We want a palm-sized folding camera quadcopter for our gift range. It's for teenagers and first-time pilots who'd like to fly round the living room, or outside on a still day, and see live video on their phone over Wi-Fi. It should hold its own height, because beginners can't. We're a toy brand and have everything made under contract, so plan for 300,000 a year and a factory cost of about $11 boxed. That number is tight, so don't spend it on anything a kid won't notice.

Folded, with the propellers on, it has to go in a box space of 80 x 80 x 40 mm. Keep it under 40 g ready to fly. I want 7 minutes in the air on a charge from a single 3.7 V lithium cell, at about 7 W in the hover. It carries nothing but its own camera. Landings will be bad: assume 10 N straight up through any one foot. The arms should click open and shut by hand and stay where they're put.

The battery has to come out without tools, and a child mustn't be able to put it in wrong. It gets charged outside the drone, from a USB lead that we'll have made to suit. Holding the power button must stop the motors even if the software has hung. No wires showing anywhere, please, and leave something for clip-on propeller guards to catch on; we'll do the guards separately.

## Design

## What 40 g and 7 minutes leave to work with

I budget 34 g: body and boards 12, battery pack 9, four arms with motors 11.6, propellers under 1. That weighs 0.33 N, or 0.083 N a rotor. For control I want about twice that, 0.17 N a rotor.

A 45.6 mm propeller sweeps 1,630 mm². Ideal hover power is 4 x 0.083 N x 4.6 m/s = 1.5 W. If small blades and brushed motors deliver a quarter of what they draw, that is about 6 W, and the electronics bring it to 7 W, or 1.9 A at 3.7 V.

The loads that size parts are the 10 N landing, 14 mm out from a fold axis, and children's hands. Thrust is minor.

## Folding without the pods meeting

Open, the propeller discs span 110 x 108 mm, so the arms must bring them in. Each arm turns 116° about an upright axis at (±20, ±19) mm. All four swing the same way round, like a pinwheel, each pod into its own hollow of the waisted body.

| Choice | Taken | Alternative | Why it loses |
|---|---|---|---|
| Fold pattern | pinwheel | left and right mirrored | both front pods at the nose would be 7.9 mm apart, and each is 9.2 mm across; it also needs two arm mouldings |
| Motor | brushed coreless, direct drive | brushless | a three-phase driver for each motor instead of one MOSFET, a diode and a current trip |
| Detent | leaf moulded in the upper shell | separate springs | 1.2 million more parts a year to place |
| Electronics | two stacked boards | one board | together they need 1,065 mm²; behind the camera there is at most 26.5 x 34.7 = 920 mm² |
| Battery | cased, slides in | bare pouch on a plug | fingernails reach the pouch, and a small plug can be forced |

The rotor sits 17 mm from the fold axis. At 16 mm the folded front left pod would touch the lens bezel; at 17 mm it clears by about 0.2 mm.

Folded, with the blades along the arms, the craft measures 71 x 69 x 33 mm. The folded rotor axes are only 35 to 37 mm apart, so the user must turn the blades in line first.

## A hinge that cannot be screwed tight

The arm's barrel is 7.0 mm high and turns on a 3.5 mm post in a 7.2 mm gap. The screw from below pulls the lower shell against the post and leaves the barrel free.

- **Beam.** It is 5.5 x 7.7 mm, with a channel for the leads. The weakest section is where the leads come up: two walls of 1.15 x 7.0 mm. There, 10 N x 11.1 mm / 18.8 mm³ = 5.9 MPa, against about 40 for ABS.
- **Post.** The whole 140 N mm on its 3.56 mm root alone would be 32 MPa. The ears above and below the barrel share the load, but this is the place to drop-test.
- **Detent.** A leaf 9.4 mm long hangs behind the barrel, and lobes on the barrel click past it. I estimate 12 to 16 N mm when new. At rest the leaf stays bent by 0.37 mm, so what creep leaves of that has to be worked out. A stalled motor twists the arm with only 2 N mm. The edges of the shell's windows are the hard stops.

## Rotors

Each motor is a bought 6 x 17 mm coreless unit with a 0.8 mm shaft and its own bushes. The propeller needs about 0.75 N mm at 30,000 rpm, and the motor stalls at 2. The propeller presses straight onto the shaft, so there is no gearbox to buy or break. Two propellers turn each way, so their torques cancel.

The motor goes up into the pod against its crown. Below it a snapped-in foot closes the pod, hides the leads and takes the landing. A hooded lug outside each pod is there for the guards.

## A battery that goes in either way up

The pack is 22.6 x 31 x 9.5 mm and slides in at the tail, low between the feet. Its terminals run plus, minus, minus, plus, so turning it over changes nothing. Back to front, a plain 22.6 mm pack would slide right in and make no contact, so the tail cap has a shoulder 26.6 mm wide, which stays outside the bay's mouth of at most 24.9 mm. Its middle lies 3.3 mm behind the centre, which moves the balance by 9 x 3.3 / 34 = 0.9 mm.

Four contacts press with about 1.4 N each, 5.6 N in all, against a square hook on a tongue in the bay's floor. A thumb releases it with about 5 N, by estimate. Full throttle takes 5.4 A, which is 25C on a 220 mAh cell rated at 30C. Each pole has two contacts and two plug ways of 3 A.

## Boards, leads and the stop

The flight board lies above the pack, with the barometer under foam for height hold. The Wi-Fi board hangs beneath it on two headers, with the camera's ribbon plugged in.

Motor leads turn in the foot, rise beside the can, run inside the beam and cross the barrel with slack. A moulded fork guides them before they reach keyed plugs.

Holding the button for 2 s drops the logic rail through a transistor, whatever the processor does, and pull-downs shut all four motor MOSFETs.

## What 300,000 a year asks of each piece

| Pieces | Material | Process | What it asks of the shape |
|---|---|---|---|
| Shells, panel, button, bezel | ABS | injection moulding | walls near 1.05 to 1.2 mm, draft; slides for camera block, vents and latch |
| Arm, foot (four of each) | ABS | injection moulding | one tool design serves all corners; slides for the pod's openings |
| Pack sleeve and caps | ABS | injection moulding | one plastic throughout, so that they weld |
| Propellers | PP | injection moulding | tough thin blades, two hands |
| Lens window | acrylic | injection moulding | polished faces |
| Bay contacts | phosphor bronze, gilt | stamping | one thickness, one bend radius |
| Pack terminals | brass, gilt | stamping | flat blanks |
| Boards | FR4, 0.8 mm | etched, reflowed | parts on both faces |
| Foams, cell shield | polyurethane, PET | die cutting | plain rounded rectangles |

Motors, cell, camera, switch, plugs, headers and screws are bought.

## Building it upside down

1. Fit panel, button, bezel and window to the upper shell, turn it over and add the camera.
2. Push motors and feet into the arms and set the arms on their posts.
3. Screw down the boards with two screws, then press in the motor plugs.
4. Press the contacts into the lower shell and plug it in while it stands open like a book.
5. Close with four screws, press on the propellers and slide in the pack.

To change a motor, pull off its propeller and foot, open the body and unplug it.

## Check against the brief

| Target | Verdict |
|---|---|
| 80 x 80 x 40 mm folded | met: 71 x 69 x 33 mm, blades in line |
| Under 40 g | met by the 34 g estimate, plus at least 5.9 x 0.025 / 0.22 = 0.7 g for the larger cell; to be weighed |
| 3.7 V cell, about 7 W hover | voltage met; power to be tested: 6.1 W for the rotors and 0.06 x 3.7 + 0.3 x 3.3 = 1.2 W for the boards make 7.3 W, so the cell must be sized for the measured draw |
| 7 minutes | missed by a little: 0.814 Wh / 7 W = 7.0 min only from a fully drained cell; a 10 % reserve leaves 6.3. The cell must hold at least 7 x 7 / 60 / 0.9 / 3.7 = 0.245 Ah, or 0.256 Ah at 7.3 W, and a little more to lift its own added weight; how far the pack must grow has to be worked out |
| Only its own camera carried | met |
| 10 N on a foot | to be tested: the beam is safe at 5.9 MPa, but the pivot post is not proven: its 32 MPa leaves out the notch at its sharp root, which needs a radius, and the ears' share is still to be calculated |
| Arms click and stay | to be tested, estimated at 12 to 16 N mm |
| Battery out without tools | met, with the arms open; a folded pod blocks the tail |
| Battery can't go in wrong | met: either way up works, and back to front the tail cap's shoulder is 26.6 - 24.9 = 1.7 mm too wide for the bay's mouth |
| Charged outside on a USB lead | provided through the pack's own terminals; the lead, which must limit the charge to 4.2 V, is to be made and tested |
| Button stops hung software | provided in hardware; to be tested |
| Phone video, height hold | provided; to be tested in a living room and outside on a still day |
| No wires showing | missed in part: none runs outside, but some can be glimpsed through the arms' windows, and over the barrels the swinging beams leave no room for a screen. Coloured ones would catch the eye there, so all leads and aerials are black, like the arms, with colour marks only at their hidden ends; whether the eye still finds them has to be tried, and the buyer asked if a glimpse is allowed |
| Guard catch | provided; to be tested with the guard |
| 300,000 a year | moulding, stamping and die cutting suit it |
| $11 | not costed, which must be done before release; brushed motors, one arm moulding and moulded-in springs serve it |

Still open:

- The folded pod's 0.2 mm to the bezel is little more than the pivot's play, so it may rub. The arm must get longer or the bezel lower, until the gap exceeds what the tolerances add up to.
- The two 2.4 GHz aerials end about 32 mm apart, so the flight board's QUIET line holds the Wi-Fi back while a control packet is due; what this costs the video is to be tested.

One hazard I don't accept: if the firmware fails to catch stalled motors, the pack's own cut-out takes an estimated 8 s with all four, and with one alone, at 3.3 A, it may never act. That is too long near a child's fingers, so each motor has a current trip in hardware that shuts its MOSFET. Its threshold must lie above the 1.25 A of full throttle and below any stall: one motor alone draws 3.3 A, but four together drag the cell down and get only 9 / 4 = 2.25 A each, and less as it empties. The threshold and the delay, which must still let the motor start, are to be tested.

The model below doesn't have the larger cell, the radius at the post's root or the wider gap at the bezel yet. All three must be in it before release.

design.py (build123d, millimetres) builds the pieces and their assembly, and ends with product, the parts list, where each made piece names the folder of its shop programs. Its other words: bodies: what moves as one, the first standing still; joins: how the copies of a body hold; joints: a tree, each at 0 in the pose drawn; after: joints that move first; holds_by: the pair that keeps a setting, or hand, or load; flexible: thin and springy; stops: copies that meet at the end of a range; followers: pushed along until they touch; cables: drawn only; order: each copy with the way it comes from, and how far; show: about six seconds of the product at work; comes_out: pulls right out; bends: pressed aside as the other moves; limbs: a latch, tab or flap that bends as part of its piece; yearly: how many are made in a year; spec: the ratings, loads, sizes and flows of such a product; drives: what moves each axis; tools: tool points with their payload; balances: it walks, flies, swims or balances. Part 1 of 2:

FILE: design.py
"""Palm-sized folding camera quadcopter: nose toward -y, right is +x, standing on its four feet with the arms open."""
import functools
import math

from build123d import *


# ---- Axes
PIVOT_X, PIVOT_Y = 20, 19
ARM = 17  # fold axis to rotor axis
FOLD = 116  # all four arms swing the same way round, each pod into one hollow of the body
CORNERS = {  # side in x, side in y, heading of the open arm
    "front left": (-1, -1, 225),
    "front right": (1, -1, 315),
    "rear right": (1, 1, 45),
    "rear left": (-1, 1, 135),
}

# ---- Body
WALL, RIB, DECK_WALL = 1.05, 1.05, 1.2
DRAFT, FINE_DRAFT = 1.0, 0.5
PLAY = 0.1
SEAM_Z = 14.5  # where the two shells meet
WAIST, END = 18.4, 16.9  # half width and half length between the ears
EAR_R, FLANK_R, NOSE_R = 6.2, 8, 2.2
DECK_Z, DECK_R = 28.3, 105  # apex and radius of the domed deck
BEVEL_W, BEVEL_H = 1.6, 2.0
INNER_BEVEL = 0.6  # share of the outer bevel
RAISED = 0.7  # hood and button surround above the deck
TONGUE_IN, TONGUE_OUT, TONGUE_R, TONGUE_HALF, TONGUE_H, TONGUE_SEAM = -0.4, 5.4, 2.3, 2.9, 0.9, 0.2
HOOD_Y, HOOD_R, HOOD_NECK_Y, HOOD_SHOULDER_Y = -5.5, 4.8, -11, -15.6
NOSE_Y, NOSE_HALF, NOSE_BOTTOM, NOSE_BROW, NOSE_BEVEL, NOSE_EDGE = -18.8, 8.4, 15.2, 24.8, 1.9, 1.1
NOSE_ROOM, NOSE_WALL = 6.9, 1.35  # half width inside the nose, and its front wall
DISC_D, DISC_GROOVE, DISC_DEPTH = 4.8, 0.45, 0.6
LENS_Z, LENS_HOLE = 19.8, 6.8
BUTTON_Y, SURROUND_R, BUTTON_R, BUTTON_NECK, SLIT = 12.8, 5.9, 3.5, 5.2, 0.5
BUTTON_ROOT_Y, BUTTON_WALL, BUTTON_FOOT_Z, BUTTON_SEAT, BUTTON_IDLE, STEM_D = 15.65, 1.05, 20.5, 2.5, 0.2, 1.7
SYMBOL_R, SYMBOL_W, SYMBOL_DEPTH = 2.5, 0.5, 0.2
PANEL_HALF, PANEL_LEG_R, PANEL_LEG_Y, PANEL_REAR_Y = 14, 3.5, -9.7, 13.6
PANEL_NOTCH_R, PANEL_NOTCH_Y, PANEL_LOBE_R = 8.2, 14.2, 3
PANEL_SINK, PANEL_PROUD, PANEL_GAP = 0.4, 0.65, 0.25
PEG_D, PEG_X, PEG_Y, PEG_END_Z = 1.6, 10.5, 10, 25
BELLY_HALF, BELLY_Z, BELLY_R = 12.9, 3.7, 1.0
PLATE_Z, LIP_H, LIP_HALF = SEAM_Z - WALL, 0.5, 9
VENT_W, VENT_PITCH, VENT_Y, VENT_ROWS = 0.7, 1.7, 6.5, ((4.8, 9), (10.1, 12.6))  # the bars between the slots are 1 wide

# ---- Fold hinge
POST_D, COLLAR_D, BORE_D = 3.5, 4.6, 3.7
BARREL_R, BARREL_TOP = 4.0, 21.6
FINGER_ROOT, FINGER_TIP = (24.2, 4.1, 1.4, 3.4), (14.8, 4.19, 0.95, 1.5)  # detent finger: height, radius of its face, thickness, width
FINGER_RAMP, FINGER_BLEND = 0.5, 0.35
LOBE_AT, LOBE_R, LOBE_H, LOBE_PAST = 4.35, 0.5, 1.0, 9  # a lobe rests so many degrees past the finger's middle, and keeps it 0.37 from its free shape
FORK_AT, FORK_PIN, FORK_GAP, FORK_Z = (-8, 0.6), 1.2, 0.8, 23.1
WINDOW_SIDE, WINDOW_SIDE_TOP = 12.4, 21
SCREW_D, PILOT_D, CLEAR_D, BOSS_D = 1.4, 1.1, 1.6, 3.0
SHELL_SCREW, BOARD_SCREW = 5, 4

# ---- Arm, pod and foot
BEAM_W, BEAM_Z, BEAM_TOP = 5.5, SEAM_Z + PLAY, 22.3
CHANNEL, BORE_TAPER, CRUSH_RIB, CRUSH, CRUSH_TAPER = 3.2, 0.18, 0.25, 0.05, 0.09
POD_R, POD_Z, LEDGE_Z, CROWN_Z = 4.6, 7.2, 23.2, 27.9
CROWN_POST, CROWN_FLAT, CROWN_HOLE, CROWN_R = 2.1, 3.5, 4.5, 4.35
SLOT_W, SLOT_Z, SLOT_TOP = 1.8, 8.25, 15.3
LUG_W, LUG_R, LUG_TOP, LUG_LIP, LUG_END = 5.0, 5.7, 21.3, 1.3, 15.9
FIN_IN, FIN_OUT, FIN_TOE, FIN_EDGE = 5.6, 4.1, 1.3, 0.8
BARB, BARB_Z, BARB_SLOPE, MOTOR_PLAY, HOLLOW_W = 0.38, 8.75, 35, 0.2, 2.9

# ---- Motor 0617 and propeller
MOTOR_D, MOTOR_L, MOTOR_TOP, SHAFT_D, SHAFT_OUT = 6, 17, 26.7, 0.8, 5
HUB_D, HUB_Z, HUB_TOP, HUB_BORE, HUB_VENT = 4.2, 28.2, 32.6, 0.75, 0.5
NECK_D, NECK_TOP, HEAD_Z = 3.4, 29.9, 30.5
BLADE_EDGE, BLADE_T = 0.4, 0.8
BLADE = (  # radius, width in plan, pitch angle, height of the underside's middle
    (1.2, 2.9, 34, 29.6), (3, 3.9, 29, 29.65), (6, 5.6, 22, 29.8), (9, 7.1, 17, 29.9), (12, 8.1, 13.5, 30),
    (15, 8.5, 11, 30.1), (17.5, 8.3, 10, 30.2), (19.5, 7.4, 9, 30.2), (21, 6.0, 8.5, 30.2), (22, 4.3, 8, 30.2),
    (22.6, 2.5, 8, 30.2), (22.8, 1.2, 8, 30.2),
)
AEROFOIL = ((1, 0), (0.88, 0.66), (0.6, 0.94), (0, 1), (-0.6, 0.96), (-0.88, 0.72), (-1, 0))  # place across the chord, share of the crown
PHASE = {"front left": 0, "front right": 4, "rear right": -10, "rear left": 7}

# ---- Camera
BEZEL_D, BEZEL_H, APERTURE = 8.2, 1.0, 4.2
GLASS_D, GLASS_T, GLASS_BULGE, GLASS_SEAT = 5.8, 1.3, 0.3, -0.1
GLASS_CLEAR, GLASS_INDEX = 4.8, 1.49
CAMERA_W, CAMERA_BASE, CAMERA_BARREL_D, CAMERA_L = 8, 2.6, 5.6, 5.3
CAMERA_BACK = NOSE_Y + NOSE_WALL + 2 * PLAY + CAMERA_L
RIBBON_T, RIBBON_Z, CAMERA_RIB_Z = 0.15, 16.2, 17.3  # the ribbon, 9.5 wide, leaves the camera's lower edge, under the ends of the pocket's ribs

# ---- Boards
BOARD_T = 0.8
FLIGHT_W, FLIGHT_FRONT, FLIGHT_REAR, FLIGHT_Z = 30, -10.6, 13.5, 21.8
FLIGHT_POST_X, FLIGHT_SCREW_Y, FLIGHT_REST_Y = 12.8, 3.5, -2.5
VIDEO_W, VIDEO_FRONT, VIDEO_REAR, BOARD_R = 19, -5.2, 12.8, 1.5
HEADER_X, HEADER_Y, HEADER_H, HEADER_W, HEADER_PITCH, HEADER_PIN, HEADER_HOLE = 8.4, 5, 2.5, 2.1, 1.27, 0.4, 0.65
HEADER_PINS = [(k - 1.5) * HEADER_PITCH for k in range(4)]
VIDEO_Z = FLIGHT_Z - HEADER_H - BOARD_T
RIBBON_SOCKET_Y = 8
SWITCH_Y, SWITCH_W, SWITCH_L, SWITCH_H, PLUNGER_D, PLUNGER_H, SWITCH_TRAVEL = 10, 4.2, 3.2, 1.6, 1.8, 0.9, 0.25
BARO_AT, FOAM_W, FOAM_T, FOAM_R = (0, -7), 5, 3, 0.8
SOCKET_L, SOCKET_H, SOCKET_WALL, WAY_PITCH, WAY_Z, MATED_H = 4.5, 1.4, 0.3, 1.2, 0.9, 1.55  # Pico-EZmate: the plug is pressed straight in, and its leads leave sideways
PLUG_GRIP = 0.04  # the friction lock between a plug's flanks and its socket
MOTOR_SOCKET_X, MOTOR_SOCKET_YS, SUPPLY_SOCKET_AT = 12.3, {-1: -2.1, 1: 9.2}, (9.8, -7.9)
FLIGHT_AERIAL, VIDEO_AERIAL = (-13.9, 1), (8.4, -1.8)
CLIP_X, CLIP_Y, CLIP_Z, CLIP_GAP = 9.5, 15.1, 19, 0.55  # notched ribs that pinch the aerials
LEAD_D, SUPPLY_LEAD_D, AERIAL_D = 0.5, 0.7, 0.6

# ---- Battery pack and its bay
PACK_W, PACK_T, PACK_R, PACK_FRONT, PACK_L = 22.6, 9.5, 4, -12.2, 31
PACK_CAP, PACK_TAIL, PACK_FACE, PACK_SPIGOT, PACK_WALL = 1.5, 2.1, 1.1, 0.9, 1.0
PACK_NOSE, PACK_SEAM, NAIL_GROOVE = 0.5, 0.15, 0.7
PACK_SHOULDER = 26.6  # width of the tail cap's shoulder: 1.7 more than the bay's mouth
OVERTRAVEL = 0.25  # the pack goes so far past its latched place before it meets its stops
PACK_Z = BELLY_Z + WALL + PLAY + PACK_T / 2
CELL_W, CELL_T, CELL_L, CELL_R = 18, 6.5, 25, 1.5  # the sleeve's waist is 20.36 x 7.26, so the pouch may swell by 11 %
SHIELD_AT, SHIELD_W, SHIELD_H, SHIELD_T, SHIELD_R, SHIELD_POST = 3.4, 20.2, 6, 0.5, 2.8, 2.8
PAD_W, PAD_H, PAD_T = 16, 5, 1.5
CELL_AT = SHIELD_AT + SHIELD_T
TERMINAL_W, TERMINAL_H, TERMINAL_T, TERMINAL_R, TERMINAL_PITCH = 1.6, 4, 1.2, 0.5, 2.75
TERMINAL_XS = [(k - 1.5) * TERMINAL_PITCH for k in range(4)]
DIMPLE_D, DIMPLE_X, FIELD_W, FIELD_H = 3, 8, 11.2, 5
GUARD_W, GUARD_H, GUARD_R, CELL_TAB_X = 18, 7.2, 2, 7.7  # protection board
BAY_HALF, BAY_DRAFT, MOUTH_L, MOUTH_H = 11.6, 1.5, 1.25, 0.7  # half width of the bay at the pack's widest line, and the lead-in of its mouth
TAB_Y, TAB_W, TAB_IN, TAB_DRAFT = 6.5, 4.6, 6.6, 0.6
POCKET_Y, POCKET_L, COMB_TOP, STOP_X, STOP_TOP = -15.6, 1.6, 12, 10.1, 13  # pockets of the contacts, and the pack's stops
STRIP_W, STRIP_T, STRIP_R, SOLDER_TAB = 1.5, 0.3, 0.6, 1.7
WINGS_W, WINGS_Z, WINGS_H, WINGS_BITE = 2.3, 9.3, 2.4, 0.04
SPRING_BACK, SPRING_HEEL, SPRING_LEAN, SPRING_TURN, SPRING_TAIL, SPRING_PRELOAD = 6.8, 0.35, 12, 45, 0.6, 7.5
LATCH_W, LATCH_T, LATCH_SLOT, LATCH_ROOT, LATCH_H, LATCH_L = 7.4, 1.7, 1.5, 5, 1.2, 2.3
KEEL_Y, KEEL_RAMP = -12, 4  # the tongue's thickness runs on under the floor, so that its root does not turn
LATCH_Y = PACK_FRONT + PACK_L
LATCH_EAR, LATCH_EAR_Z, LEDGE_TOP, CHEEK_Z, CHEEK_W, CHEEK_END = 1.3, 4.5, 2.95, 2, 1.5, 20.7

ON_FLOOR = (Align.CENTER, Align.CENTER, Align.MIN)


def tan(angle):
    return math.tan(math.radians(angle))


def polar(radius, angle):
    return radius * math.cos(math.radians(angle)), radius * math.sin(math.radians(angle))


def level(z):
    return Plane.XY.offset(z)


def deck_height(x, y):
    return DECK_Z - DECK_R + math.sqrt(DECK_R**2 - x * x - y * y)


def drafted(sketch, height, angle):
    """A level sketch drawn up by height (down, if negative), its walls leaning in by angle."""
    way = (0, 0, math.copysign(1, height))
    with BuildPart() as prism:
        extrude(sketch, abs(height), dir=way)
        walls = [f for f in prism.faces() if abs(f.normal_at().Z) < 0.5]
        draft(walls, Plane((0, 0, sketch.faces()[0].center().Z), z_dir=way), angle)
    return prism.part


def near(shapes, *places):
    return [min(shapes, key=lambda s: (s.center() - Vector(p)).length) for p in places]


PIVOTS = {name: Location((sx * PIVOT_X, sy * PIVOT_Y, 0), (0, 0, heading)) for name, (sx, sy, heading) in CORNERS.items()}
ROTORS = {name: place * Location((ARM, 0, 0)) for name, place in PIVOTS.items()}
PEGS = [(sx * PEG_X, sy * PEG_Y) for sx in (-1, 1) for sy in (-1, 1)]
FLIGHT_SCREWS = [(sx * FLIGHT_POST_X, FLIGHT_SCREW_Y) for sx in (-1, 1)]
FLIGHT_RESTS = [(sx * FLIGHT_POST_X, FLIGHT_REST_Y) for sx in (-1, 1)]
HEADERS = [(sx * HEADER_X, HEADER_Y) for sx in (-1, 1)]
LOBES = (180 - LOBE_PAST, 180 + LOBE_PAST - FOLD)  # open, folded


# ================================================================ Outer forms
@functools.cache
def dome(lift=0.0):
    """The ball whose cap is the deck, or lies so far above it."""
    with BuildPart() as ball:
        with Locations((0, 0, DECK_Z - DECK_R)):
            Sphere(DECK_R + lift, rotation=(90, 0, 0))
    return ball.part


@functools.cache
def body_plan(inset=0.0):
    """The waisted outline: four round ears, blended into the flanks and into the nose and tail walls."""
    ear = Vector(PIVOT_X, PIVOT_Y)
    flank = Vector(WAIST + FLANK_R, PIVOT_Y - math.sqrt((EAR_R + FLANK_R) ** 2 - (WAIST + FLANK_R - PIVOT_X) ** 2))
    nose = Vector(PIVOT_X - math.sqrt((EAR_R + NOSE_R) ** 2 - (END + NOSE_R - PIVOT_Y) ** 2), END + NOSE_R)
    on_ear = lambda toward: ear + (toward - ear).normalized() * (EAR_R - inset)
    with BuildSketch() as plan:
        with BuildLine():
            for sx, sy, _ in CORNERS.values():
                at = lambda *p: (sx * Vector(*p).X, sy * Vector(*p).Y)
                TangentArc(at(WAIST - inset, flank.Y), at(on_ear(flank)), tangent=(0, sy))
                ThreePointArc(at(on_ear(flank)), at(on_ear(2 * ear)), at(on_ear(nose)))
                TangentArc(at(nose.X, END - inset), at(on_ear(nose)), tangent=(sx, 0))
            for s in (-1, 1):
                Line((s * (WAIST - inset), -flank.Y), (s * (WAIST - inset), flank.Y))
                Line((-nose.X, s * (END - inset)), (nose.X, s * (END - inset)))
        make_face()
    return plan.sketch


@functools.cache
def hull(inset=0.0, sink=0.0, bevel=1.0):
    """Drafted flanks under the domed deck, bevelled all round; inset and sunk, it is the room inside."""
    with BuildPart() as body:
        extrude(level(SEAM_Z) * body_plan(inset), DECK_Z - SEAM_Z + 1, taper=DRAFT)
        add(dome(-sink), mode=Mode.INTERSECT)
        deck = body.faces().filter_by(GeomType.SPHERE)[0]
        chamfer(deck.edges(), bevel * BEVEL_W, bevel * BEVEL_H, reference=deck)
    return body.part


@functools.cache
def nose_hood():
    """The camera block, and the hood that runs back from it over the deck."""
    rear, brow_y = HOOD_Y + HOOD_R + 2, NOSE_Y + NOSE_BEVEL
    top = [(y, deck_height(0, y) + RAISED) for y in (brow_y, HOOD_Y, rear)]
    with BuildPart() as hood:
        with BuildSketch(Plane.YZ) as side:
            with BuildLine():
                ThreePointArc(*top)
                Polyline(top[2], (rear, NOSE_BOTTOM - 0.3), (NOSE_Y, NOSE_BOTTOM), (NOSE_Y, NOSE_BROW), top[0])
            make_face()
            fillet([v for v in side.vertices() if v.X < HOOD_SHOULDER_Y], NOSE_EDGE + 0.3)
        extrude(amount=2 * NOSE_HALF, both=True)
        with BuildSketch(level(SEAM_Z)) as plan:
            neck = HOOD_R + 0.2
            with BuildLine():
                FilletPolyline((NOSE_HALF - 0.1, NOSE_Y - 2), (NOSE_HALF + 0.2, HOOD_SHOULDER_Y), (neck, HOOD_NECK_Y), (neck, HOOD_Y), radius=3)
                ThreePointArc((neck, HOOD_Y), (0, HOOD_Y + neck), (-neck, HOOD_Y))
                FilletPolyline((-neck, HOOD_Y), (-neck, HOOD_NECK_Y), (-NOSE_HALF - 0.2, HOOD_SHOULDER_Y), (0.1 - NOSE_HALF, NOSE_Y - 2), radius=3)
                Line((0.1 - NOSE_HALF, NOSE_Y - 2), (NOSE_HALF - 0.1, NOSE_Y - 2))
            make_face()
        add(drafted(plan.sketch, DECK_Z - SEAM_Z + 2, DRAFT), mode=Mode.INTERSECT)
        fillet(near(hood.edges(), (0, HOOD_Y + HOOD_R, DECK_Z + RAISED)), NOSE_EDGE)
    return hood.part


@functools.cache
def button_surround():
    with BuildPart() as boss:
        with BuildSketch(level(SEAM_Z)) as plan:
            with Locations((0, BUTTON_Y)):
                Rectangle(2 * SURROUND_R, END - BUTTON_Y, align=(Align.CENTER, Align.MIN))
            with BuildLine():
                Line((-SURROUND_R, BUTTON_Y), (SURROUND_R, BUTTON_Y))
                ThreePointArc((-SURROUND_R, BUTTON_Y), (0, BUTTON_Y - SURROUND_R), (SURROUND_R, BUTTON_Y))
            make_face()
            fillet(plan.vertices().group_by(Axis.Y)[-1], 1.3)
        extrude(amount=DECK_Z, taper=DRAFT)
        add(dome(RAISED), mode=Mode.INTERSECT)
        fillet(boss.faces().filter_by(GeomType.SPHERE)[0].edges(), 0.8)
    return boss.part


@functools.cache
def button_plan(grow=0.0):
    with BuildSketch() as plan:
        with Locations((0, BUTTON_Y)):
            Circle(BUTTON_R + grow)
            Rectangle(BUTTON_NECK + 2 * grow, END - BUTTON_Y + 1, align=(Align.CENTER, Align.MIN))
    return plan.sketch


@functools.cache
def tongue_plan(corner, grow=0.0):
    out, back, half, side = TONGUE_OUT + grow, TONGUE_IN - TONGUE_R - grow, TONGUE_HALF + grow, TONGUE_R + grow
    tip = math.sqrt(out**2 - half**2)
    with BuildSketch(Plane(PIVOTS[corner]).offset(BEAM_TOP)) as plan:
        with BuildLine():
            Polyline((tip, half), (back, side), (back, -side), (tip, -half))
            ThreePointArc((tip, -half), (out, 0), (tip, half))
        make_face()
        fillet(plan.vertices().filter_by(lambda v: v.X < 0), side - 0.3)
        fillet(plan.vertices().filter_by(lambda v: v.X > out / 2), 0.9 + grow)
    return plan.sketch


@functools.cache
def ear_tongue(corner):
    """The raised tongue that lies along an ear."""
    with BuildPart() as pad:
        add(drafted(tongue_plan(corner), 4.5, 2))
        add(dome(TONGUE_H), mode=Mode.INTERSECT)
        fillet(pad.faces().filter_by(GeomType.SPHERE)[0].edges(), 0.4)
    return pad.part


@functools.cache
def panel_plan(grow=0.0):
    half, fork = PANEL_HALF + grow, PANEL_HALF - 2 * PANEL_LEG_R - grow
    with BuildSketch() as plan:
        with Locations((0, PANEL_LEG_Y)):
            Rectangle(2 * half, PANEL_REAR_Y + grow - PANEL_LEG_Y, align=(Align.CENTER, Align.MIN))
            with GridLocations(2 * (PANEL_HALF - PANEL_LEG_R), 0, 2, 1):
                Circle(PANEL_LEG_R + grow)
        with Locations((0, HOOD_Y - END / 2)):
            SlotCenterToCenter(END, 2 * fork, rotation=90, mode=Mode.SUBTRACT)
        with Locations((0, PANEL_NOTCH_Y)):
            Circle(PANEL_NOTCH_R - grow, mode=Mode.SUBTRACT)
        fillet(plan.vertices().group_by(Axis.Y)[-1], PANEL_LOBE_R - 0.2 + grow)
    return plan.sketch


@functools.cache
def nose_room(grow=0.0):
    """The hollow behind the camera block, open downward."""
    front, back = NOSE_Y + NOSE_WALL - grow, -END + 3
    with BuildPart() as room:
        with BuildSketch(Plane.YZ):
            Polygon((front - 0.1, SEAM_Z - 1), (back, SEAM_Z - 1), (back, NOSE_BROW + 1.4 + grow), (front + 1, NOSE_BROW + 1.4 + grow), (front, NOSE_BROW - 0.3 + grow), align=None)
        extrude(amount=NOSE_ROOM + 1, both=True)
        with BuildSketch(level(SEAM_Z - 1)):
            Rectangle(2 * (NOSE_ROOM + PLAY + grow), 3 * END)
        extrude(amount=DECK_Z, taper=FINE_DRAFT, mode=Mode.INTERSECT)
    return room.part


@functools.cache
def arm_window(corner):
    """The opening that an arm sweeps; its two ends are the hard stops."""
    half, reach = BEAM_W / 2, 12
    start = half / tan(FOLD / 2)
    turned = lambda x, y: tuple(Vector(x, y).rotate(Axis.Z, FOLD))[:2]
    sx, sy, _ = CORNERS[corner]
    with BuildPart() as window:
        with BuildSketch(Plane(PIVOTS[corner]).offset(BEAM_TOP + 2 * PLAY)):
            Polygon((start, -half), (reach, -half), polar(1.3 * reach, FOLD / 2), turned(reach, half), turned(start, half), align=None)
        extrude(amount=SEAM_Z - 1 - BEAM_TOP, taper=-FINE_DRAFT)
        if sx == sy:  # the windows in the nose and tail walls reach on to the battery box
            with BuildSketch(level(SEAM_Z - 1)):
                with Locations((sx * (WINDOW_SIDE + 1.5), sy * (END + 0.5))):
                    Rectangle(3, 4)
            extrude(amount=WINDOW_SIDE_TOP - SEAM_Z + 1, taper=FINE_DRAFT)
    return window.part


# ================================================================ Body
@functools.cache
def detent_finger():
    """In the arm's frame: a tapered leaf that hangs from the deck behind the barrel, with a ramp on each edge.
    It is free while the arm swings, and a passing lobe bends it by 0.57 mm: 2.4 N, and 0.86 % of strain."""
    with BuildPart() as finger:
        for z, face, thick, wide in (FINGER_TIP, FINGER_ROOT):
            side = [(-face, wide / 2 - FINGER_RAMP), (-face - FINGER_RAMP, wide / 2), (-face - thick, wide / 2)]
            with BuildSketch(level(z)):
                Polygon(*side, *[(x, -y) for x, y in reversed(side)], align=None)
        loft(ruled=True)
        with Locations((-face - thick / 2, 0, z)):
            Box(thick + 3 * FINGER_BLEND, wide + 3 * FINGER_BLEND, WALL, align=ON_FLOOR)
        fillet(finger.faces().filter_by(Axis.Z).sort_by(Axis.Z)[1].inner_wires()[0].edges(), FINGER_BLEND)
    return finger.part


@functools.cache
def make_upper_shell():
    board_top = FLIGHT_Z + BOARD_T
    with BuildPart() as inside:  # posts and ribs
        with Locations(*PIVOTS.values()):
            with Locations((0, 0, SEAM_Z)):
                Cone(POST_D / 2 - 0.05, POST_D / 2 + 0.04, BARREL_TOP - SEAM_Z + 1, align=ON_FLOOR)
            with Locations((0, 0, BARREL_TOP + PLAY)):
                Cone(COLLAR_D / 2, COLLAR_D / 2 + 0.1, 5, align=ON_FLOOR)
        chamfer(inside.edges().group_by(Axis.Z)[0], 0.25)
        with BuildSketch(level(board_top)):
            with Locations(*FLIGHT_SCREWS):
                Circle(BOSS_D / 2)
            with Locations(*FLIGHT_RESTS):
                Circle(PEG_D / 2)
        extrude(amount=6, taper=-FINE_DRAFT)
        with Locations(*[place * Location((*FORK_AT, FORK_Z)) for place in PIVOTS.values()]):
            with GridLocations(0, FORK_GAP + FORK_PIN, 1, 2):
                Cone(FORK_PIN / 2 - 0.04, FORK_PIN / 2, 3, align=ON_FLOOR)
        cheek = CAMERA_W / 2 + PLAY
        with BuildSketch(level(DECK_Z), mode=Mode.PRIVATE) as pocket:
            Polygon((cheek - 0.1, NOSE_Y + 0.5), (cheek + RIB + 0.15, NOSE_Y + 0.5), (cheek + RIB + 0.15, CAMERA_BACK + RIB + 0.2), (cheek - 1.2, CAMERA_BACK + RIB + 0.2),
                    (cheek - 1.2, CAMERA_BACK - 0.03), (cheek - 0.1, CAMERA_BACK - 0.03), align=None)
        rib = extrude(pocket.sketch, CAMERA_RIB_Z - DECK_Z, taper=FINE_DRAFT, mode=Mode.PRIVATE)
        add([rib, rib.mirror(Plane.YZ)])
        with Locations((0, CAMERA_BACK - CAMERA_BASE / 2, LENS_Z + CAMERA_W / 2)):
            Box(CAMERA_W + 1, RIB + 0.1, 5, align=ON_FLOOR)
        with BuildPart():  # an aerial's clip on the nose wall, and one on the tail wall
            with BuildSketch(level(CLIP_Z - 1)):
                with Locations(*[(s * CLIP_X, s * CLIP_Y) for s in (-1, 1)]):
                    Rectangle(RIB - 0.1, CLIP_GAP + 2 * RIB)
            extrude(amount=DECK_Z - CLIP_Z, taper=-FINE_DRAFT)
            with BuildSketch(Plane.YZ):
                with Locations(*[(s * CLIP_Y, CLIP_Z) for s in (-1, 1)]):
                    Polygon((-CLIP_GAP / 2 - 0.2, -1), (CLIP_GAP / 2 + 0.2, -1), (CLIP_GAP / 2, -0.6), (CLIP_GAP / 2, 0.4), (-CLIP_GAP / 2, 0.4), (-CLIP_GAP / 2, -0.6), align=None)
            extrude(amount=WAIST, both=True, mode=Mode.SUBTRACT)
        with BuildPart():  # keeps the wall even under the panel's recess
            extrude(level(BEAM_TOP) * panel_plan(PANEL_GAP + 0.4), 8)
            add(dome(-PANEL_SINK - WALL), mode=Mode.SUBTRACT)
    with BuildPart() as room:
        add(hull(WALL, DECK_WALL, INNER_BEVEL))
        add(nose_room())
        add([*map(arm_window, CORNERS)])
        add(inside.part, mode=Mode.SUBTRACT)
        add([place * detent_finger() for place in PIVOTS.values()], mode=Mode.SUBTRACT)
    with BuildPart() as recesses:
        extrude(level(BEAM_TOP) * panel_plan(PANEL_GAP), 8)
        add(dome(-PANEL_SINK), mode=Mode.SUBTRACT)
    with BuildPart() as seams:  # a fine groove round each ear's tongue
        for corner in CORNERS:
            extrude(tongue_plan(corner, TONGUE_SEAM), 8)
        add(dome(-TONGUE_SEAM), mode=Mode.SUBTRACT)
    with BuildPart() as disc_groove:
        inner, outer, flare = DISC_D / 2, DISC_D / 2 + DISC_GROOVE, DISC_DEPTH / 2
        with BuildSketch(Plane.XZ):
            Polygon((inner, 0), (outer, 0), (outer, flare), (outer + 0.4, flare + 1), (inner - 0.8, flare + 1), (inner, flare), align=None)
        revolve(axis=Axis.Z)
    with BuildPart() as shell:
        add(hull())
        add([recesses.part, seams.part], mode=Mode.SUBTRACT)
        add([nose_hood(), button_surround(), *map(ear_tongue, CORNERS)])
        add(room.part, mode=Mode.SUBTRACT)
        with Locations((0, HOOD_Y, deck_height(0, HOOD_Y) + RAISED - DISC_DEPTH)):
            add(disc_groove.part, mode=Mode.SUBTRACT)
        with BuildSketch(Plane.YZ):  # lead-in over the mouth of the battery bay
            Polygon((END - WALL + 0.15, SEAM_Z), (END + 0.1, SEAM_Z), (END + 0.1, SEAM_Z + MOUTH_H), align=None)
        extrude(amount=BAY_HALF - PLAY, both=True, mode=Mode.SUBTRACT)
        with BuildSketch(level(BUTTON_FOOT_Z)):  # keyhole for the power button
            add(button_plan(SLIT))
            Rectangle(2 * END, 2 * BUTTON_ROOT_Y + 0.4, mode=Mode.INTERSECT)
            add(button_plan(0.03))
        extrude(amount=DECK_Z, mode=Mode.SUBTRACT)
        extrude(level(BUTTON_FOOT_Z + BUTTON_SEAT) * button_plan(2 * PLAY), DECK_Z, mode=Mode.SUBTRACT)  # above its seat the button's leg is free to bend
        with Locations(Location((0, NOSE_Y, LENS_Z), (90, 0, 0))):
            Cylinder(LENS_HOLE / 2, 2 * NOSE_WALL + 0.2, mode=Mode.SUBTRACT)
        with Locations(*[(x, y, PEG_END_Z) for x, y in PEGS]):
            Cylinder(PEG_D / 2 + PLAY, 4, align=ON_FLOOR, mode=Mode.SUBTRACT)
        with Locations(*[p * Location((0, 0, SEAM_Z)) for p in PIVOTS.values()]):
            Cone(PILOT_D / 2 + 0.025, PILOT_D / 2 - 0.025, SHELL_SCREW - WALL + 0.8, align=ON_FLOOR, mode=Mode.SUBTRACT)
        with Locations(*[(x, y, board_top) for x, y in FLIGHT_SCREWS]):
            Cylinder(PILOT_D / 2, BOARD_SCREW - BOARD_T + 0.5, align=ON_FLOOR, mode=Mode.SUBTRACT)
    return shell.part


@functools.cache
def make_power_button():
    """A tongue on a springy leg, whose foot is cemented into the tail wall; a stem under its tip stands just clear of the switch."""
    stem_z = FLIGHT_Z + BOARD_T + SWITCH_H + PLUNGER_H + BUTTON_IDLE
    with BuildPart() as underside:
        with Locations((0, BUTTON_ROOT_Y, BUTTON_FOOT_Z)):
            Box(END, END, DECK_Z, align=(Align.CENTER, Align.MAX, Align.MIN))
        add(dome(RAISED - BUTTON_WALL), mode=Mode.INTERSECT)
        with Locations((0, SWITCH_Y, stem_z)):
            Cone(STEM_D / 2, STEM_D / 2 + 0.1, 4, align=ON_FLOOR, mode=Mode.SUBTRACT)
    with BuildPart() as symbol:
        with BuildSketch(level(BUTTON_FOOT_Z)):
            with Locations((0, BUTTON_Y)):
                SlotArc(Edge.make_circle(SYMBOL_R, start_angle=135, end_angle=405), SYMBOL_W)
                with Locations((0, 1.2)):
                    SlotOverall(3.2, SYMBOL_W, rotation=90)
        extrude(amount=DECK_Z)
        add(dome(RAISED - SYMBOL_DEPTH), mode=Mode.SUBTRACT)
    with BuildPart() as button:
        extrude(level(BUTTON_FOOT_Z) * button_plan(), DECK_Z)
        add(button_surround(), mode=Mode.INTERSECT)
        add([underside.part, symbol.part], mode=Mode.SUBTRACT)
    return button.part


@functools.cache
def make_top_panel():
    with BuildPart() as panel:
        extrude(level(BEAM_TOP) * panel_plan(), 8)
        add(dome(PANEL_PROUD), mode=Mode.INTERSECT)
        fillet(panel.faces().filter_by(GeomType.SPHERE)[0].edges(), 0.55)
        add(dome(-PANEL_SINK), mode=Mode.SUBTRACT)
        with Locations(*[(x, y, PEG_END_Z) for x, y in PEGS]):
            Cylinder(PEG_D / 2, deck_height(PEG_X, PEG_Y) - PEG_END_Z, align=ON_FLOOR)
        chamfer(panel.edges().group_by(Axis.Z)[0], 0.3)
    return panel.part


@functools.cache
def battery_bay():
    """Open at the top, and at the tail, where its sides flare by 30 degrees."""
    half = BAY_HALF + (SEAM_Z - PACK_Z) * tan(BAY_DRAFT)
    side = [(half, WALL - END), (half, END - MOUTH_L - 0.35), (half + MOUTH_H, END - 0.35), (half + MOUTH_H, END + 3)]
    with BuildSketch(level(SEAM_Z)) as plan:
        Polygon(*side, *[(-x, y) for x, y in reversed(side)], align=None)
    return drafted(plan.sketch, BELLY_Z + WALL - SEAM_Z, BAY_DRAFT)


@functools.cache
def bay_tabs(reach, top):
    """Four drafted columns along the bay's sides: the tabs, or the windows under them."""
    with BuildPart() as columns:
        with BuildSketch(level(BELLY_Z)):
            with GridLocations(TAB_IN + reach, 2 * TAB_Y, 2, 2):
                Rectangle(reach - TAB_IN, TAB_W)
        extrude(amount=top - BELLY_Z, taper=TAB_DRAFT)
    return columns.part


def tab_windows():
    return bay_tabs(BAY_HALF + (PACK_Z - BELLY_Z) * tan(TAB_DRAFT), SEAM_Z)


@functools.cache
def pack_latch():
    """A tongue in the bay's floor, whose hook stands square behind the pack. A thumb presses it down between two guarding cheeks,
    with 3.2 N for the tongue and 2 N for the hook's friction; at 0.9 % of strain its ears land on their ledges."""
    floor, tip, cheek = BELLY_Z + WALL, LATCH_Y + LATCH_L, LATCH_W / 2 + LATCH_SLOT
    crest = [(LATCH_Y + 0.4, floor + LATCH_H), (LATCH_Y, floor + LATCH_H)]
    with BuildPart() as guard:
        with BuildSketch(Plane.YZ.offset(cheek)) as side:
            Polygon((END - 5, floor), (END - 5, BELLY_Z), (END - 1, CHEEK_Z), (CHEEK_END, CHEEK_Z), (CHEEK_END, floor - 0.3), (END, floor), align=None)
            fillet(side.vertices().group_by(Axis.X)[-1], 0.6)
        extrude(amount=CHEEK_W)
        with Locations((cheek, LATCH_Y, CHEEK_Z)):
            Box(LATCH_SLOT - 0.5, CHEEK_END - LATCH_Y - 0.6, LEDGE_TOP - CHEEK_Z, align=(Align.MAX, Align.MIN, Align.MIN))
    with BuildPart() as latch:
        with BuildSketch(Plane.YZ) as tongue:
            Polygon((KEEL_Y, floor), (KEEL_Y, BELLY_Z), (KEEL_Y + KEEL_RAMP, floor - LATCH_T), (tip, floor - LATCH_T), (tip, floor), *crest, (LATCH_Y, floor), align=None)
            fillet(near(tongue.vertices(), (LATCH_Y, floor), (tip, floor - LATCH_T), (tip, floor)), 0.3)
        extrude(amount=LATCH_W / 2, both=True)
        with BuildSketch(Plane.YZ):
            short = 0.7
            Polygon((LATCH_Y, LATCH_EAR_Z), (tip - short, LATCH_EAR_Z), (tip - short, floor + short * LATCH_H / (LATCH_L - 0.4)), *crest, align=None)
        extrude(amount=LATCH_W / 2 + LATCH_EAR, both=True)
        add([guard.part, guard.part.mirror(Plane.YZ)])
    return latch.part


@functools.cache
def make_lower_shell():
    floor, back = BELLY_Z + WALL, 0.85
    with BuildPart() as belly:
        with BuildSketch(level(SEAM_Z)):
            RectangleRounded(2 * BELLY_HALF, 2 * END, BELLY_R)
        extrude(amount=BELLY_Z - SEAM_Z, taper=1.5)
        fillet(belly.faces().sort_by(Axis.Z)[0].edges(), 0.5)
    with BuildPart() as shell:
        extrude(level(SEAM_Z) * body_plan(), PLATE_Z - SEAM_Z, taper=1.5)
        fillet(shell.faces().sort_by(Axis.Z)[0].edges(), 0.5)
        with BuildSketch(level(SEAM_Z)):  # lips inside the flanks locate the upper shell
            add(body_plan(WALL + PLAY))
            add(body_plan(WALL + PLAY + RIB), mode=Mode.SUBTRACT)
            Rectangle(4 * WAIST, 2 * LIP_HALF, mode=Mode.INTERSECT)
        extrude(amount=LIP_H)
        add(belly.part)
        add(battery_bay(), mode=Mode.SUBTRACT)
        with BuildSketch(level(floor)):  # a back and five ribs form the pockets of the contacts
            with Locations((0, POCKET_Y - back)):
                Rectangle(4 * TERMINAL_PITCH, back, align=(Align.CENTER, Align.MIN))
                with GridLocations(TERMINAL_PITCH, 0, 5, 1):
                    Rectangle(RIB + 0.07, POCKET_L + back, align=(Align.CENTER, Align.MIN))
        extrude(amount=COMB_TOP - floor, taper=FINE_DRAFT)
        with Locations(*[(x, POCKET_Y, WINGS_Z - PLAY) for x in TERMINAL_XS]):
            Box(WINGS_W - 2 * WINGS_BITE, STRIP_T, COMB_TOP - WINGS_Z + PLAY, align=(Align.CENTER, Align.MIN, Align.MIN), mode=Mode.SUBTRACT)
        with BuildSketch(level(floor)):  # two stops for the pack
            with Locations(*[(s * STOP_X, POCKET_Y - 0.5) for s in (-1, 1)]):
                Rectangle(RIB + 0.15, PACK_FRONT - OVERTRAVEL - POCKET_Y + 0.52, align=(Align.CENTER, Align.MIN))
        extrude(amount=STOP_TOP - floor, taper=FINE_DRAFT)
        # Four tabs hold the pack down. The wall under them is drafted the other way, and flush with the rest where the pack slides on it
        add(bay_tabs(BELLY_HALF - 0.3, SEAM_Z + RIB).split(level(floor), Keep.TOP))
        add(tab_windows(), mode=Mode.SUBTRACT)
        with BuildSketch(Plane.YZ):
            with Locations(*[(s * TAB_Y + TAB_W / 2, SEAM_Z) for s in (-1, 1)]):
                Polygon((-MOUTH_L, 0), (0, 0), (0, RIB / 2), align=None)
        extrude(amount=BAY_HALF - PLAY, both=True, mode=Mode.SUBTRACT)
        with BuildSketch(level(BELLY_Z)):  # two slots free the latch's tongue
            with Locations((0, LATCH_ROOT + END)):
                with GridLocations(LATCH_W + LATCH_SLOT, 0, 2, 1):
                    SlotOverall(2 * END, LATCH_SLOT, rotation=90)
        extrude(amount=WALL, mode=Mode.SUBTRACT)
        add(pack_latch())
        with BuildSketch(Plane.YZ):  # chin that closes the camera block from below
            chin = LENS_Z - CAMERA_W / 2
            Polygon((-END, SEAM_Z), (-END + RIB, SEAM_Z), (-END + RIB, chin), (NOSE_Y + NOSE_WALL + PLAY, chin), (NOSE_Y + NOSE_WALL + PLAY, chin - 0.8), (-END, chin - RIB), align=None)
        extrude(amount=NOSE_ROOM - PLAY, both=True)
        with BuildSketch(Plane.YZ):  # vents
            for low, high in VENT_ROWS:
                with Locations((VENT_Y, (low + high) / 2)):
                    with GridLocations(VENT_PITCH, 0, 3, 1):
                        Rectangle(VENT_W, high - low)
        extrude(amount=BELLY_HALF + 1, both=True, mode=Mode.SUBTRACT)
        with Locations(*PIVOTS.values()):
            with Locations((0, 0, PLATE_Z)):
                Cylinder(CLEAR_D / 2, WALL, align=ON_FLOOR, mode=Mode.SUBTRACT)
    return shell.part


@functools.cache
def make_lens_bezel():
    """Axis along z, seated on z = 0."""
    ring = (GLASS_D + BEZEL_D) / 4 - 0.1
    with BuildPart() as bezel:
        with BuildSketch(Plane.XZ):
            Polygon((APERTURE / 2, -NOSE_WALL), (LENS_HOLE / 2 - 0.25, -NOSE_WALL), (LENS_HOLE / 2 - 0.03, 0.3 - NOSE_WALL), (LENS_HOLE / 2 - 0.03, 0), (BEZEL_D / 2, 0), (BEZEL_D / 2 - 0.1, 0.4),
                    (BEZEL_D / 2 - 0.3, BEZEL_H), (ring + 0.12, BEZEL_H), (ring, BEZEL_H - 0.15), (ring - 0.12, BEZEL_H),
                    (GLASS_D / 2 + 0.2, BEZEL_H), (GLASS_D / 2, BEZEL_H - 0.2), (GLASS_D / 2, GLASS_SEAT), (APERTURE / 2 + 0.3, GLASS_SEAT), align=None)
        revolve(axis=Axis.Z)
    return bezel.part


@functools.cache
def make_lens_window():
    """A dome of even wall: its hollow back cancels the power of its front."""
    rim, edge, clear = GLASS_D / 2 - 0.03, GLASS_T - GLASS_BULGE, GLASS_CLEAR / 2
    front = (rim**2 + GLASS_BULGE**2) / (2 * GLASS_BULGE)
    back = front - (GLASS_T - clear**2 / (2 * front)) * (1 - 1 / GLASS_INDEX)
    hollow = back - math.sqrt(back**2 - clear**2)
    with BuildPart() as glass:
        with BuildSketch(Plane.XZ):
            with BuildLine():
                Line((0, GLASS_T), (0, hollow))
                TangentArc((0, hollow), (clear, 0), tangent=(1, 0))
                Polyline((clear, 0), (rim - 0.15, 0), (rim, 0.15), (rim, edge))
                TangentArc((0, GLASS_T), (rim, edge), tangent=(1, 0))
            make_face()
        revolve(axis=Axis.Z)
    return glass.part


# ================================================================ Arm
def pod_radius(z):
    return POD_R - abs(BEAM_TOP - z) * tan(DRAFT)


@functools.cache
def motor_seat():
    """The pod's bore for the 6 mm can: tight under the crown, drafted below, where four slim crush ribs centre the can: a light push fit.
    They taper toward the mouth, so that they pinch only in the closed ring under the windows, and run up to the closed end, so that the core pin draws out of them."""
    can, mouth = MOTOR_D / 2, MOTOR_D / 2 + BORE_TAPER
    with BuildPart() as seat:
        with BuildSketch(Plane.XZ):
            Polygon((0, POD_Z), (mouth + 0.2, POD_Z), (mouth, POD_Z + 0.3), (can - 0.02, MOTOR_TOP), (CROWN_HOLE / 2, MOTOR_TOP), (CROWN_HOLE / 2 + 0.1, CROWN_Z), (0, CROWN_Z), align=None)
        revolve(axis=Axis.Z)
        start, lead_in, slim = MOTOR_TOP - MOTOR_L - 1, 1.5, CRUSH_RIB - CRUSH_TAPER
        with PolarLocations(can + CRUSH_RIB - CRUSH, 4, 45):
            with Locations((0, 0, start)):
                Cone(slim / 3, slim, lead_in, align=ON_FLOOR, mode=Mode.SUBTRACT)
            with Locations((0, 0, start + lead_in)):
                Cone(slim, CRUSH_RIB, MOTOR_TOP - start - lead_in, align=ON_FLOOR, mode=Mode.SUBTRACT)
    return Location((ARM, 0, 0)) * seat.part


@functools.cache
def make_arm():
    """Fold axis on z, the rotor axis at x = ARM."""
    roof = BEAM_TOP - WALL
    with BuildPart() as pod:
        with BuildSketch(Plane.XZ) as outline:
            Polygon((0, POD_Z), (pod_radius(POD_Z), POD_Z), (POD_R, BEAM_TOP), (CROWN_R, CROWN_Z), (0, CROWN_Z), align=None)
            fillet(near(outline.vertices(), (POD_R, CROWN_Z)), 0.8)
        revolve(axis=Axis.Z)
        with BuildSketch(level(LEDGE_Z)):  # four windows in the crown, under the flats of its cap
            with GridLocations(CROWN_POST + POD_R, CROWN_POST + POD_R, 2, 2):
                Rectangle(POD_R, POD_R)
        extrude(amount=MOTOR_TOP - LEDGE_Z, mode=Mode.SUBTRACT)
        with BuildSketch(level(MOTOR_TOP)):
            with GridLocations(CROWN_POST + POD_R, CROWN_POST + POD_R, 2, 2):
                Rectangle(POD_R, POD_R)
            Circle(CROWN_FLAT, mode=Mode.SUBTRACT)
        extrude(amount=CROWN_Z - MOTOR_TOP, taper=-4, mode=Mode.SUBTRACT)
    with BuildPart() as lug:  # hooded catch for a propeller guard
        with BuildSketch(Plane.XZ) as side:
            Polygon((POD_R - 1, LUG_END - 0.6), (POD_R - 0.2, LUG_END), (LUG_R - 0.5, LUG_END + 1.6), (LUG_R - 0.3, LUG_TOP - LUG_LIP - 0.4), (LUG_R, LUG_TOP - LUG_LIP), (LUG_R, LUG_TOP), (POD_R - 1, LUG_TOP), align=None)
            fillet(near(side.vertices(), (LUG_R, LUG_TOP)), 0.3)
        revolve(axis=Axis.Z)
        with BuildSketch(level(LUG_TOP)):
            Rectangle(2 * LUG_R, LUG_W, align=(Align.MIN, Align.CENTER))
        extrude(amount=-6, taper=FINE_DRAFT, mode=Mode.INTERSECT)
        with Locations((POD_R, 0, LUG_TOP - LUG_LIP)):
            Box(4, LUG_W - 1.8, 5, align=(Align.CENTER, Align.CENTER, Align.MAX), mode=Mode.SUBTRACT)
    with BuildPart() as lobe:  # clicks past the detent finger at 12 to 16 N mm; its sloping top leads the finger on
        with BuildSketch(level(BEAM_Z)):
            with Locations((LOBE_AT - LOBE_R, 0)):
                SlotCenterToCenter(2 * LOBE_R, 2 * LOBE_R)
        extrude(amount=LOBE_H + LOBE_R)
        with BuildSketch(Plane.XZ):
            with Locations((LOBE_AT + LOBE_R, BEAM_Z + LOBE_H)):
                Polygon((0, 0), (0, LOBE_R), (-LOBE_R, LOBE_R), align=None)
        extrude(amount=2 * LOBE_R, both=True, mode=Mode.SUBTRACT)
    with BuildPart() as arm:
        with BuildSketch(level(BEAM_TOP)):
            Rectangle(ARM, BEAM_W, align=(Align.MIN, Align.CENTER))
        extrude(amount=BEAM_Z - BEAM_TOP, taper=FINE_DRAFT)
        fillet(arm.edges().filter_by(Axis.X).group_by(Axis.Z)[-1], 0.3)
        with Locations((0, 0, BARREL_TOP)):
            Cylinder(BARREL_R + 0.2, WALL, align=ON_FLOOR, mode=Mode.SUBTRACT)
        with Locations((0, 0, BEAM_Z)):
            Cone(BARREL_R, BARREL_R - 0.07, BARREL_TOP - BEAM_Z, align=ON_FLOOR)
        with Locations(*[Rotation(0, 0, angle) for angle in LOBES]):
            add(lobe.part)
        with Locations((ARM, 0)):
            add([pod.part, lug.part])
        with BuildSketch(Plane.XZ, mode=Mode.PRIVATE) as bore:
            Polygon((0, BEAM_Z), (BORE_D / 2 - 0.03, BEAM_Z), (BORE_D / 2 + 0.04, BARREL_TOP - 0.3), (BORE_D / 2 + 0.25, BARREL_TOP), (0, BARREL_TOP), align=None)
        revolve(bore.sketch.faces(), Axis.Z, mode=Mode.SUBTRACT)
        add(motor_seat(), mode=Mode.SUBTRACT)
        with Locations((ARM, 0, SLOT_Z)):
            with PolarLocations(POD_R - 1, 3, -90, 270):
                Box(3, SLOT_W, SLOT_TOP - SLOT_Z, align=ON_FLOOR, mode=Mode.SUBTRACT)
        with BuildSketch(level(BEAM_Z)):  # way of the leads: up beside the can and along the beam
            with Locations((BORE_D / 2 + RIB - 0.1, 0)):
                Rectangle(ARM - POD_R - BORE_D / 2 - RIB + 0.3, CHANNEL, align=(Align.MIN, Align.CENTER))
        extrude(amount=roof - BEAM_Z, taper=FINE_DRAFT, mode=Mode.SUBTRACT)
        with BuildSketch(level(POD_Z)):
            with Locations((ARM - POD_R + 0.8, 0)):
                Rectangle(3, SLOT_W + 0.25)
        extrude(amount=roof - POD_Z, taper=FINE_DRAFT, mode=Mode.SUBTRACT)
        with BuildSketch(level(roof)):  # here the leads come up and pass over the barrel
            with Locations((BORE_D / 2 + RIB - 0.04, 0)):
                Rectangle(1.5, CHANNEL - 0.12, align=(Align.MIN, Align.CENTER))
        extrude(amount=WALL, mode=Mode.SUBTRACT)
    return arm.part


@functools.cache
def foot_hollow():
    """The pocket in the fin in which the motor's leads turn. It slits the plug in two, so that the fin's walls are the barbs' springs."""
    top, inner = MOTOR_TOP - MOTOR_L - MOTOR_PLAY, ARM - FIN_IN + 1.15
    with BuildPart() as hollow:
        with BuildSketch(Plane.XZ):
            Polygon((inner, top), (inner + 0.1, 1.5), (ARM - 1.6, 1.5), (ARM + 2.65, POD_Z), (ARM + POD_R, POD_Z), (ARM + POD_R, top), align=None)
        extrude(amount=BEAM_W, both=True)
        with BuildSketch(level(top)):
            Rectangle(3 * ARM, HOLLOW_W)
        extrude(amount=-top, taper=DRAFT, mode=Mode.INTERSECT)
    return hollow.part

@functools.cache
def make_foot():
    """In the arm's frame: slanted fin, plug under the motor, and the cover of the leads."""
    half, motor_end, plug = BEAM_W / 2 - 0.07, MOTOR_TOP - MOTOR_L - MOTOR_PLAY, MOTOR_D / 2 + 0.1
    with BuildPart() as foot:
        with BuildSketch(Plane.XZ) as side:
            Polygon((ARM + FIN_OUT + 1.5, POD_Z + 2), (ARM - FIN_TOE, 0), (ARM - FIN_IN + 0.15, 0), (ARM - FIN_IN, BEAM_Z), (ARM + FIN_OUT + 1.5, BEAM_Z), align=None)
            fillet(near(side.vertices(), (ARM - FIN_TOE, 0)), 4)
            fillet(near(side.vertices(), (ARM - FIN_IN, 0)), 1.5)
        extrude(amount=BEAM_W, both=True)
        with BuildSketch(Plane.YZ):
            with BuildLine():
                for s in (-1, 1):
                    ThreePointArc((s * (half - 0.62), -1), (s * (half - 0.2), POD_Z), (s * half, BEAM_Z + 1))
                Line((0.62 - half, -1), (half - 0.62, -1))
                Line((-half, BEAM_Z + 1), (half, BEAM_Z + 1))
            make_face()
        extrude(amount=2 * ARM, mode=Mode.INTERSECT)
        fillet(near(foot.edges(), *[(ARM - FIN_IN, s * half, POD_Z) for s in (-1, 1)]), FIN_EDGE)
        with Locations((ARM, 0, POD_Z)):  # room for the pod
            Cone(pod_radius(POD_Z) + 0.05, POD_R + 0.05, BEAM_TOP - POD_Z, align=ON_FLOOR, mode=Mode.SUBTRACT)
            with Locations((0.5 - POD_R + 0.25, 0)):
                Box(4 * POD_R, 2 * POD_R, POD_Z + 1, align=(Align.MIN, Align.CENTER, Align.MIN), mode=Mode.SUBTRACT)
            Cylinder(plug, motor_end - POD_Z, align=ON_FLOOR)
        chamfer(foot.edges().filter_by(GeomType.CIRCLE).filter_by_position(Axis.Z, motor_end - 0.01, motor_end + 0.01), 0.3)
        with BuildSketch(Plane.YZ.offset(ARM)):  # two barbs catch in the pod's slots; their sloping faces let go at a pull of about 30 N
            for s in (-1, 1):
                Polygon((s * (plug - 0.35), BARB_Z - (BARB + 0.35) / tan(BARB_SLOPE)), (s * (plug + BARB), BARB_Z), (s * (plug + BARB), BARB_Z + 0.1),
                        (s * (plug + 0.03), motor_end), (s * (plug - 0.35), motor_end), align=None)
        extrude(amount=SLOT_W / 2 - 0.15, both=True)
        with BuildSketch(level(motor_end)):  # hollow in which the leads turn
            with Locations((ARM, 0)):
                Circle(plug - RIB - 0.15)
        extrude(amount=POD_Z - motor_end, mode=Mode.SUBTRACT)
        add(foot_hollow(), mode=Mode.SUBTRACT)
        with BuildSketch(level(BEAM_Z)):  # strip that closes the beam's channel
            with Locations((BARREL_R, 0)):
                Rectangle(ARM - POD_R - BARREL_R - 0.1, CHANNEL - PLAY, align=(Align.MIN, Align.CENTER))
        extrude(amount=RIB)
    return foot.part


@functools.cache
def make_motor():
    """Coreless motor 0617, front face on z = 0: can, brush cap, bush sleeve and magnet."""
    can, wall = MOTOR_D / 2, 0.3
    with BuildPart() as motor:
        with BuildSketch(Plane.XZ):
            Polygon((SHAFT_D / 2 + 0.02, 0.5), (1.2, 0.5), (1.4, 0), (can - 0.3, 0), (can, -0.3), (can, -MOTOR_L), (0, -MOTOR_L), (0, 2 - MOTOR_L), (can - wall, 2 - MOTOR_L),
                    (can - wall, -0.8), (2, -0.8), (2, 4.5 - MOTOR_L), (SHAFT_D / 2 + 0.02, 4.5 - MOTOR_L), align=None)
        revolve(axis=Axis.Z)
    return motor.part


@functools.cache
def make_motor_rotor():
    """The motor's shaft, commutator disc and cup winding."""
    with BuildPart() as rotor:
        with BuildSketch(Plane.XZ):
            Polygon((0, SHAFT_OUT), (SHAFT_D / 2 - 0.1, SHAFT_OUT), (SHAFT_D / 2, SHAFT_OUT - 0.15), (SHAFT_D / 2, 4.45 - MOTOR_L), (0.9, 4.45 - MOTOR_L), (0.9, 4 - MOTOR_L), (2.15, 4 - MOTOR_L), (2.15, -1.5),
                    (2.55, -1.5), (2.55, 3.2 - MOTOR_L), (0.6, 3.2 - MOTOR_L), (0.6, 2.05 - MOTOR_L), (0, 2.05 - MOTOR_L), align=None)
        revolve(axis=Axis.Z)
    return rotor.part


def propeller(hand):
    """Blades along y; hand 1 turns anticlockwise seen from above."""
    with BuildPart() as blade:
        for radius, width, pitch, z in BLADE:
            rise, crown = -hand * width / 2 * tan(pitch), (BLADE_T - BLADE_EDGE) * min(1, width / 3.5)
            with BuildSketch(Plane.XZ.offset(-radius)):
                with BuildLine():
                    Polyline((-width / 2, z - rise + BLADE_EDGE), (-width / 2, z - rise), (width / 2, z + rise), (width / 2, z + rise + BLADE_EDGE))
                    Spline(*[(across * width / 2, z + across * rise + BLADE_EDGE + fill * crown) for across, fill in AEROFOIL])
                make_face()
        loft()
    with BuildPart() as shoulder:  # the head runs down into each blade, so that no steel is shut in between them
        _, width, pitch, z = BLADE[0]
        with BuildSketch(Plane.XZ):
            half, rise = width / 2 + 0.1, -hand * width / 2 * tan(pitch)
            Polygon((-half, min(z - rise + BLADE_EDGE / 2, HEAD_Z - 0.1)), (0, z + BLADE_EDGE / 2), (half, min(z + rise + BLADE_EDGE / 2, HEAD_Z - 0.1)), (half, HEAD_Z), (-half, HEAD_Z), align=None)
        extrude(amount=-HUB_D)
        Cylinder(HUB_D / 2, HUB_TOP, align=ON_FLOOR, mode=Mode.INTERSECT)
    with BuildPart() as prop:
        with BuildSketch(Plane.XZ) as hub:
            Polygon((0, HUB_Z), (NECK_D / 2, HUB_Z), (NECK_D / 2, NECK_TOP), (HUB_D / 2, HEAD_Z), (HUB_D / 2, HUB_TOP), (0, HUB_TOP), align=None)
            fillet(near(hub.vertices(), (HUB_D / 2, HUB_TOP)), HUB_D / 2 - 0.2)
        revolve(axis=Axis.Z)
        with PolarLocations(0, 2):
            add([blade.part, shoulder.part])
        with BuildSketch(Plane.XZ):  # press fit on the 0.8 mm shaft, whose end meets a shoulder under the vent
            seat = MOTOR_TOP + SHAFT_OUT
            Polygon((0, HUB_Z), (HUB_BORE / 2 + 0.3, HUB_Z), (HUB_BORE / 2, HUB_Z + 0.3), (HUB_BORE / 2, seat), (HUB_VENT / 2, seat), (HUB_VENT / 2, HUB_TOP), (0, HUB_TOP), align=None)
        revolve(axis=Axis.Z, mode=Mode.SUBTRACT)
    return prop.part


@functools.cache
def make_propeller_ccw():
    return propeller(1)


@functools.cache
def make_propeller_cw():
    with BuildPart() as prop:
        add(make_propeller_ccw().mirror(Plane.YZ))
    return prop.part


# ================================================================ Electronics
def board(width, front, rear, radius, holes=(), hole_d=CLEAR_D):
    with BuildPart() as blank:
        with BuildSketch():
            with Locations((0, (front + rear) / 2)):
                RectangleRounded(width, rear - front, radius)
            for at in holes:
                with Locations(at):
                    Circle(hole_d / 2, mode=Mode.SUBTRACT)
        extrude(amount=BOARD_T)
    return blank.part


def make_flight_board():
    return board(FLIGHT_W, FLIGHT_FRONT, FLIGHT_REAR, BOARD_R, FLIGHT_SCREWS)


def make_video_board():
    return board(VIDEO_W, VIDEO_FRONT, VIDEO_REAR, BOARD_R, [(x, y + pin) for x, y in HEADERS for pin in HEADER_PINS], HEADER_HOLE)


def make_protection_board():
    return board(GUARD_W, -GUARD_H / 2, GUARD_H / 2, GUARD_R)


def die_cut(width, height, radius, thickness):
    with BuildPart() as sheet:
        with BuildSketch():
            RectangleRounded(width, height, radius)
        extrude(amount=thickness)
    return sheet.part


def make_barometer_foam():
    return die_cut(FOAM_W, FOAM_W, FOAM_R, FOAM_T)


def make_board_header():
    """Its feet on z = 0, its pins along z."""
    with BuildPart() as header:
        Box(HEADER_W, len(HEADER_PINS) * HEADER_PITCH, HEADER_H, align=ON_FLOOR)
        with Locations(*[(0, y) for y in HEADER_PINS]):
            Box(HEADER_PIN, HEADER_PIN, HEADER_H + BOARD_T + 0.7, align=ON_FLOOR)
        chamfer(header.edges().group_by(Axis.Z)[-1], 0.1)
    return header.part


def plug_plan(ways, tight=0.0):
    """The two corners away from the leads are cut off: they are its key."""
    with BuildSketch(level(SOCKET_WALL)) as plan:
        Rectangle(ways * WAY_PITCH + 0.5 + tight, SOCKET_L - 2 * SOCKET_WALL)
        chamfer(plan.vertices().group_by(Axis.Y)[-1], 0.5)
    return plan.sketch


def socket(ways):
    """On its board at z = 0; the leads leave toward -y."""
    with BuildPart() as housing:
        Box((ways + 1.5) * WAY_PITCH, SOCKET_L, SOCKET_H, align=ON_FLOOR)
        extrude(plug_plan(ways), SOCKET_H, mode=Mode.SUBTRACT)
        chamfer(housing.faces().sort_by(Axis.Z)[-1].inner_wires()[0].edges(), 0.15)
        with Locations((0, -SOCKET_L / 2, WAY_Z - 0.4)):
            with GridLocations(WAY_PITCH, 0, ways, 1):
                Box(0.8, 4 * SOCKET_WALL, SOCKET_H, align=ON_FLOOR, mode=Mode.SUBTRACT)
    return housing.part


def plug(ways):
    with BuildPart() as housing:
        extrude(plug_plan(ways, PLUG_GRIP), MATED_H - SOCKET_WALL)
    return housing.part


def make_motor_socket():
    return socket(2)


def make_motor_plug():
    return plug(2)


def make_supply_socket():
    return socket(4)


def make_supply_plug():
    return plug(4)


def make_power_switch():
    with BuildPart() as switch:
        Box(SWITCH_W, SWITCH_L, SWITCH_H, align=ON_FLOOR)
        with Locations((0, 0, SWITCH_H - 2 * SWITCH_TRAVEL - 0.5)):
            Cylinder(PLUNGER_D / 2 + 0.03, SWITCH_H, align=ON_FLOOR, mode=Mode.SUBTRACT)
    return switch.part


def make_switch_plunger():
    with BuildPart() as plunger:
        with Locations((0, 0, SWITCH_H - SWITCH_TRAVEL - 0.5)):
            Cylinder(PLUNGER_D / 2, PLUNGER_H + SWITCH_TRAVEL + 0.5, align=ON_FLOOR)
    return plunger.part


def make_camera():
    """Camera module 8 x 8, its back on z = 0, looking along z."""
    with BuildPart() as camera:
        Box(CAMERA_W, CAMERA_W, CAMERA_BASE, align=ON_FLOOR)
        Cylinder(CAMERA_BARREL_D / 2, CAMERA_L, align=ON_FLOOR)
        with BuildSketch(Plane.XZ):
            Polygon((0, CAMERA_L), (1.7, CAMERA_L), (1.5, CAMERA_L - 0.3), (0.8, CAMERA_L - 0.6), (0, CAMERA_L - 0.4), align=None)
        revolve(axis=Axis.Z, mode=Mode.SUBTRACT)
    return camera.part


def make_screw(length):
    """Cross-head tapping screw 1.4, bearing face on z = 0."""
    with BuildPart() as screw:
        with BuildSketch(Plane.XZ):
            Polygon((0, -length), (0.15, -length), (SCREW_D / 2, 1.1 - length), (SCREW_D / 2, 0), (1.35, 0), (1.35, 0.65), (0.95, 1.15), (0, 1.15), align=None)
        revolve(axis=Axis.Z)
        with Locations((0, 0, 1.15)):
            with PolarLocations(0, 2, 0, 180):
                Box(1.5, 0.35, 1.4, mode=Mode.SUBTRACT)
    return screw.part


def make_shell_screw():
    return make_screw(SHELL_SCREW)


def make_board_screw():
    return make_screw(BOARD_SCREW)


# The bay contact from the end of its solder tab to its tip: a straight length, then the bend that follows it.
STRIP_OUT = STRIP_R + STRIP_T
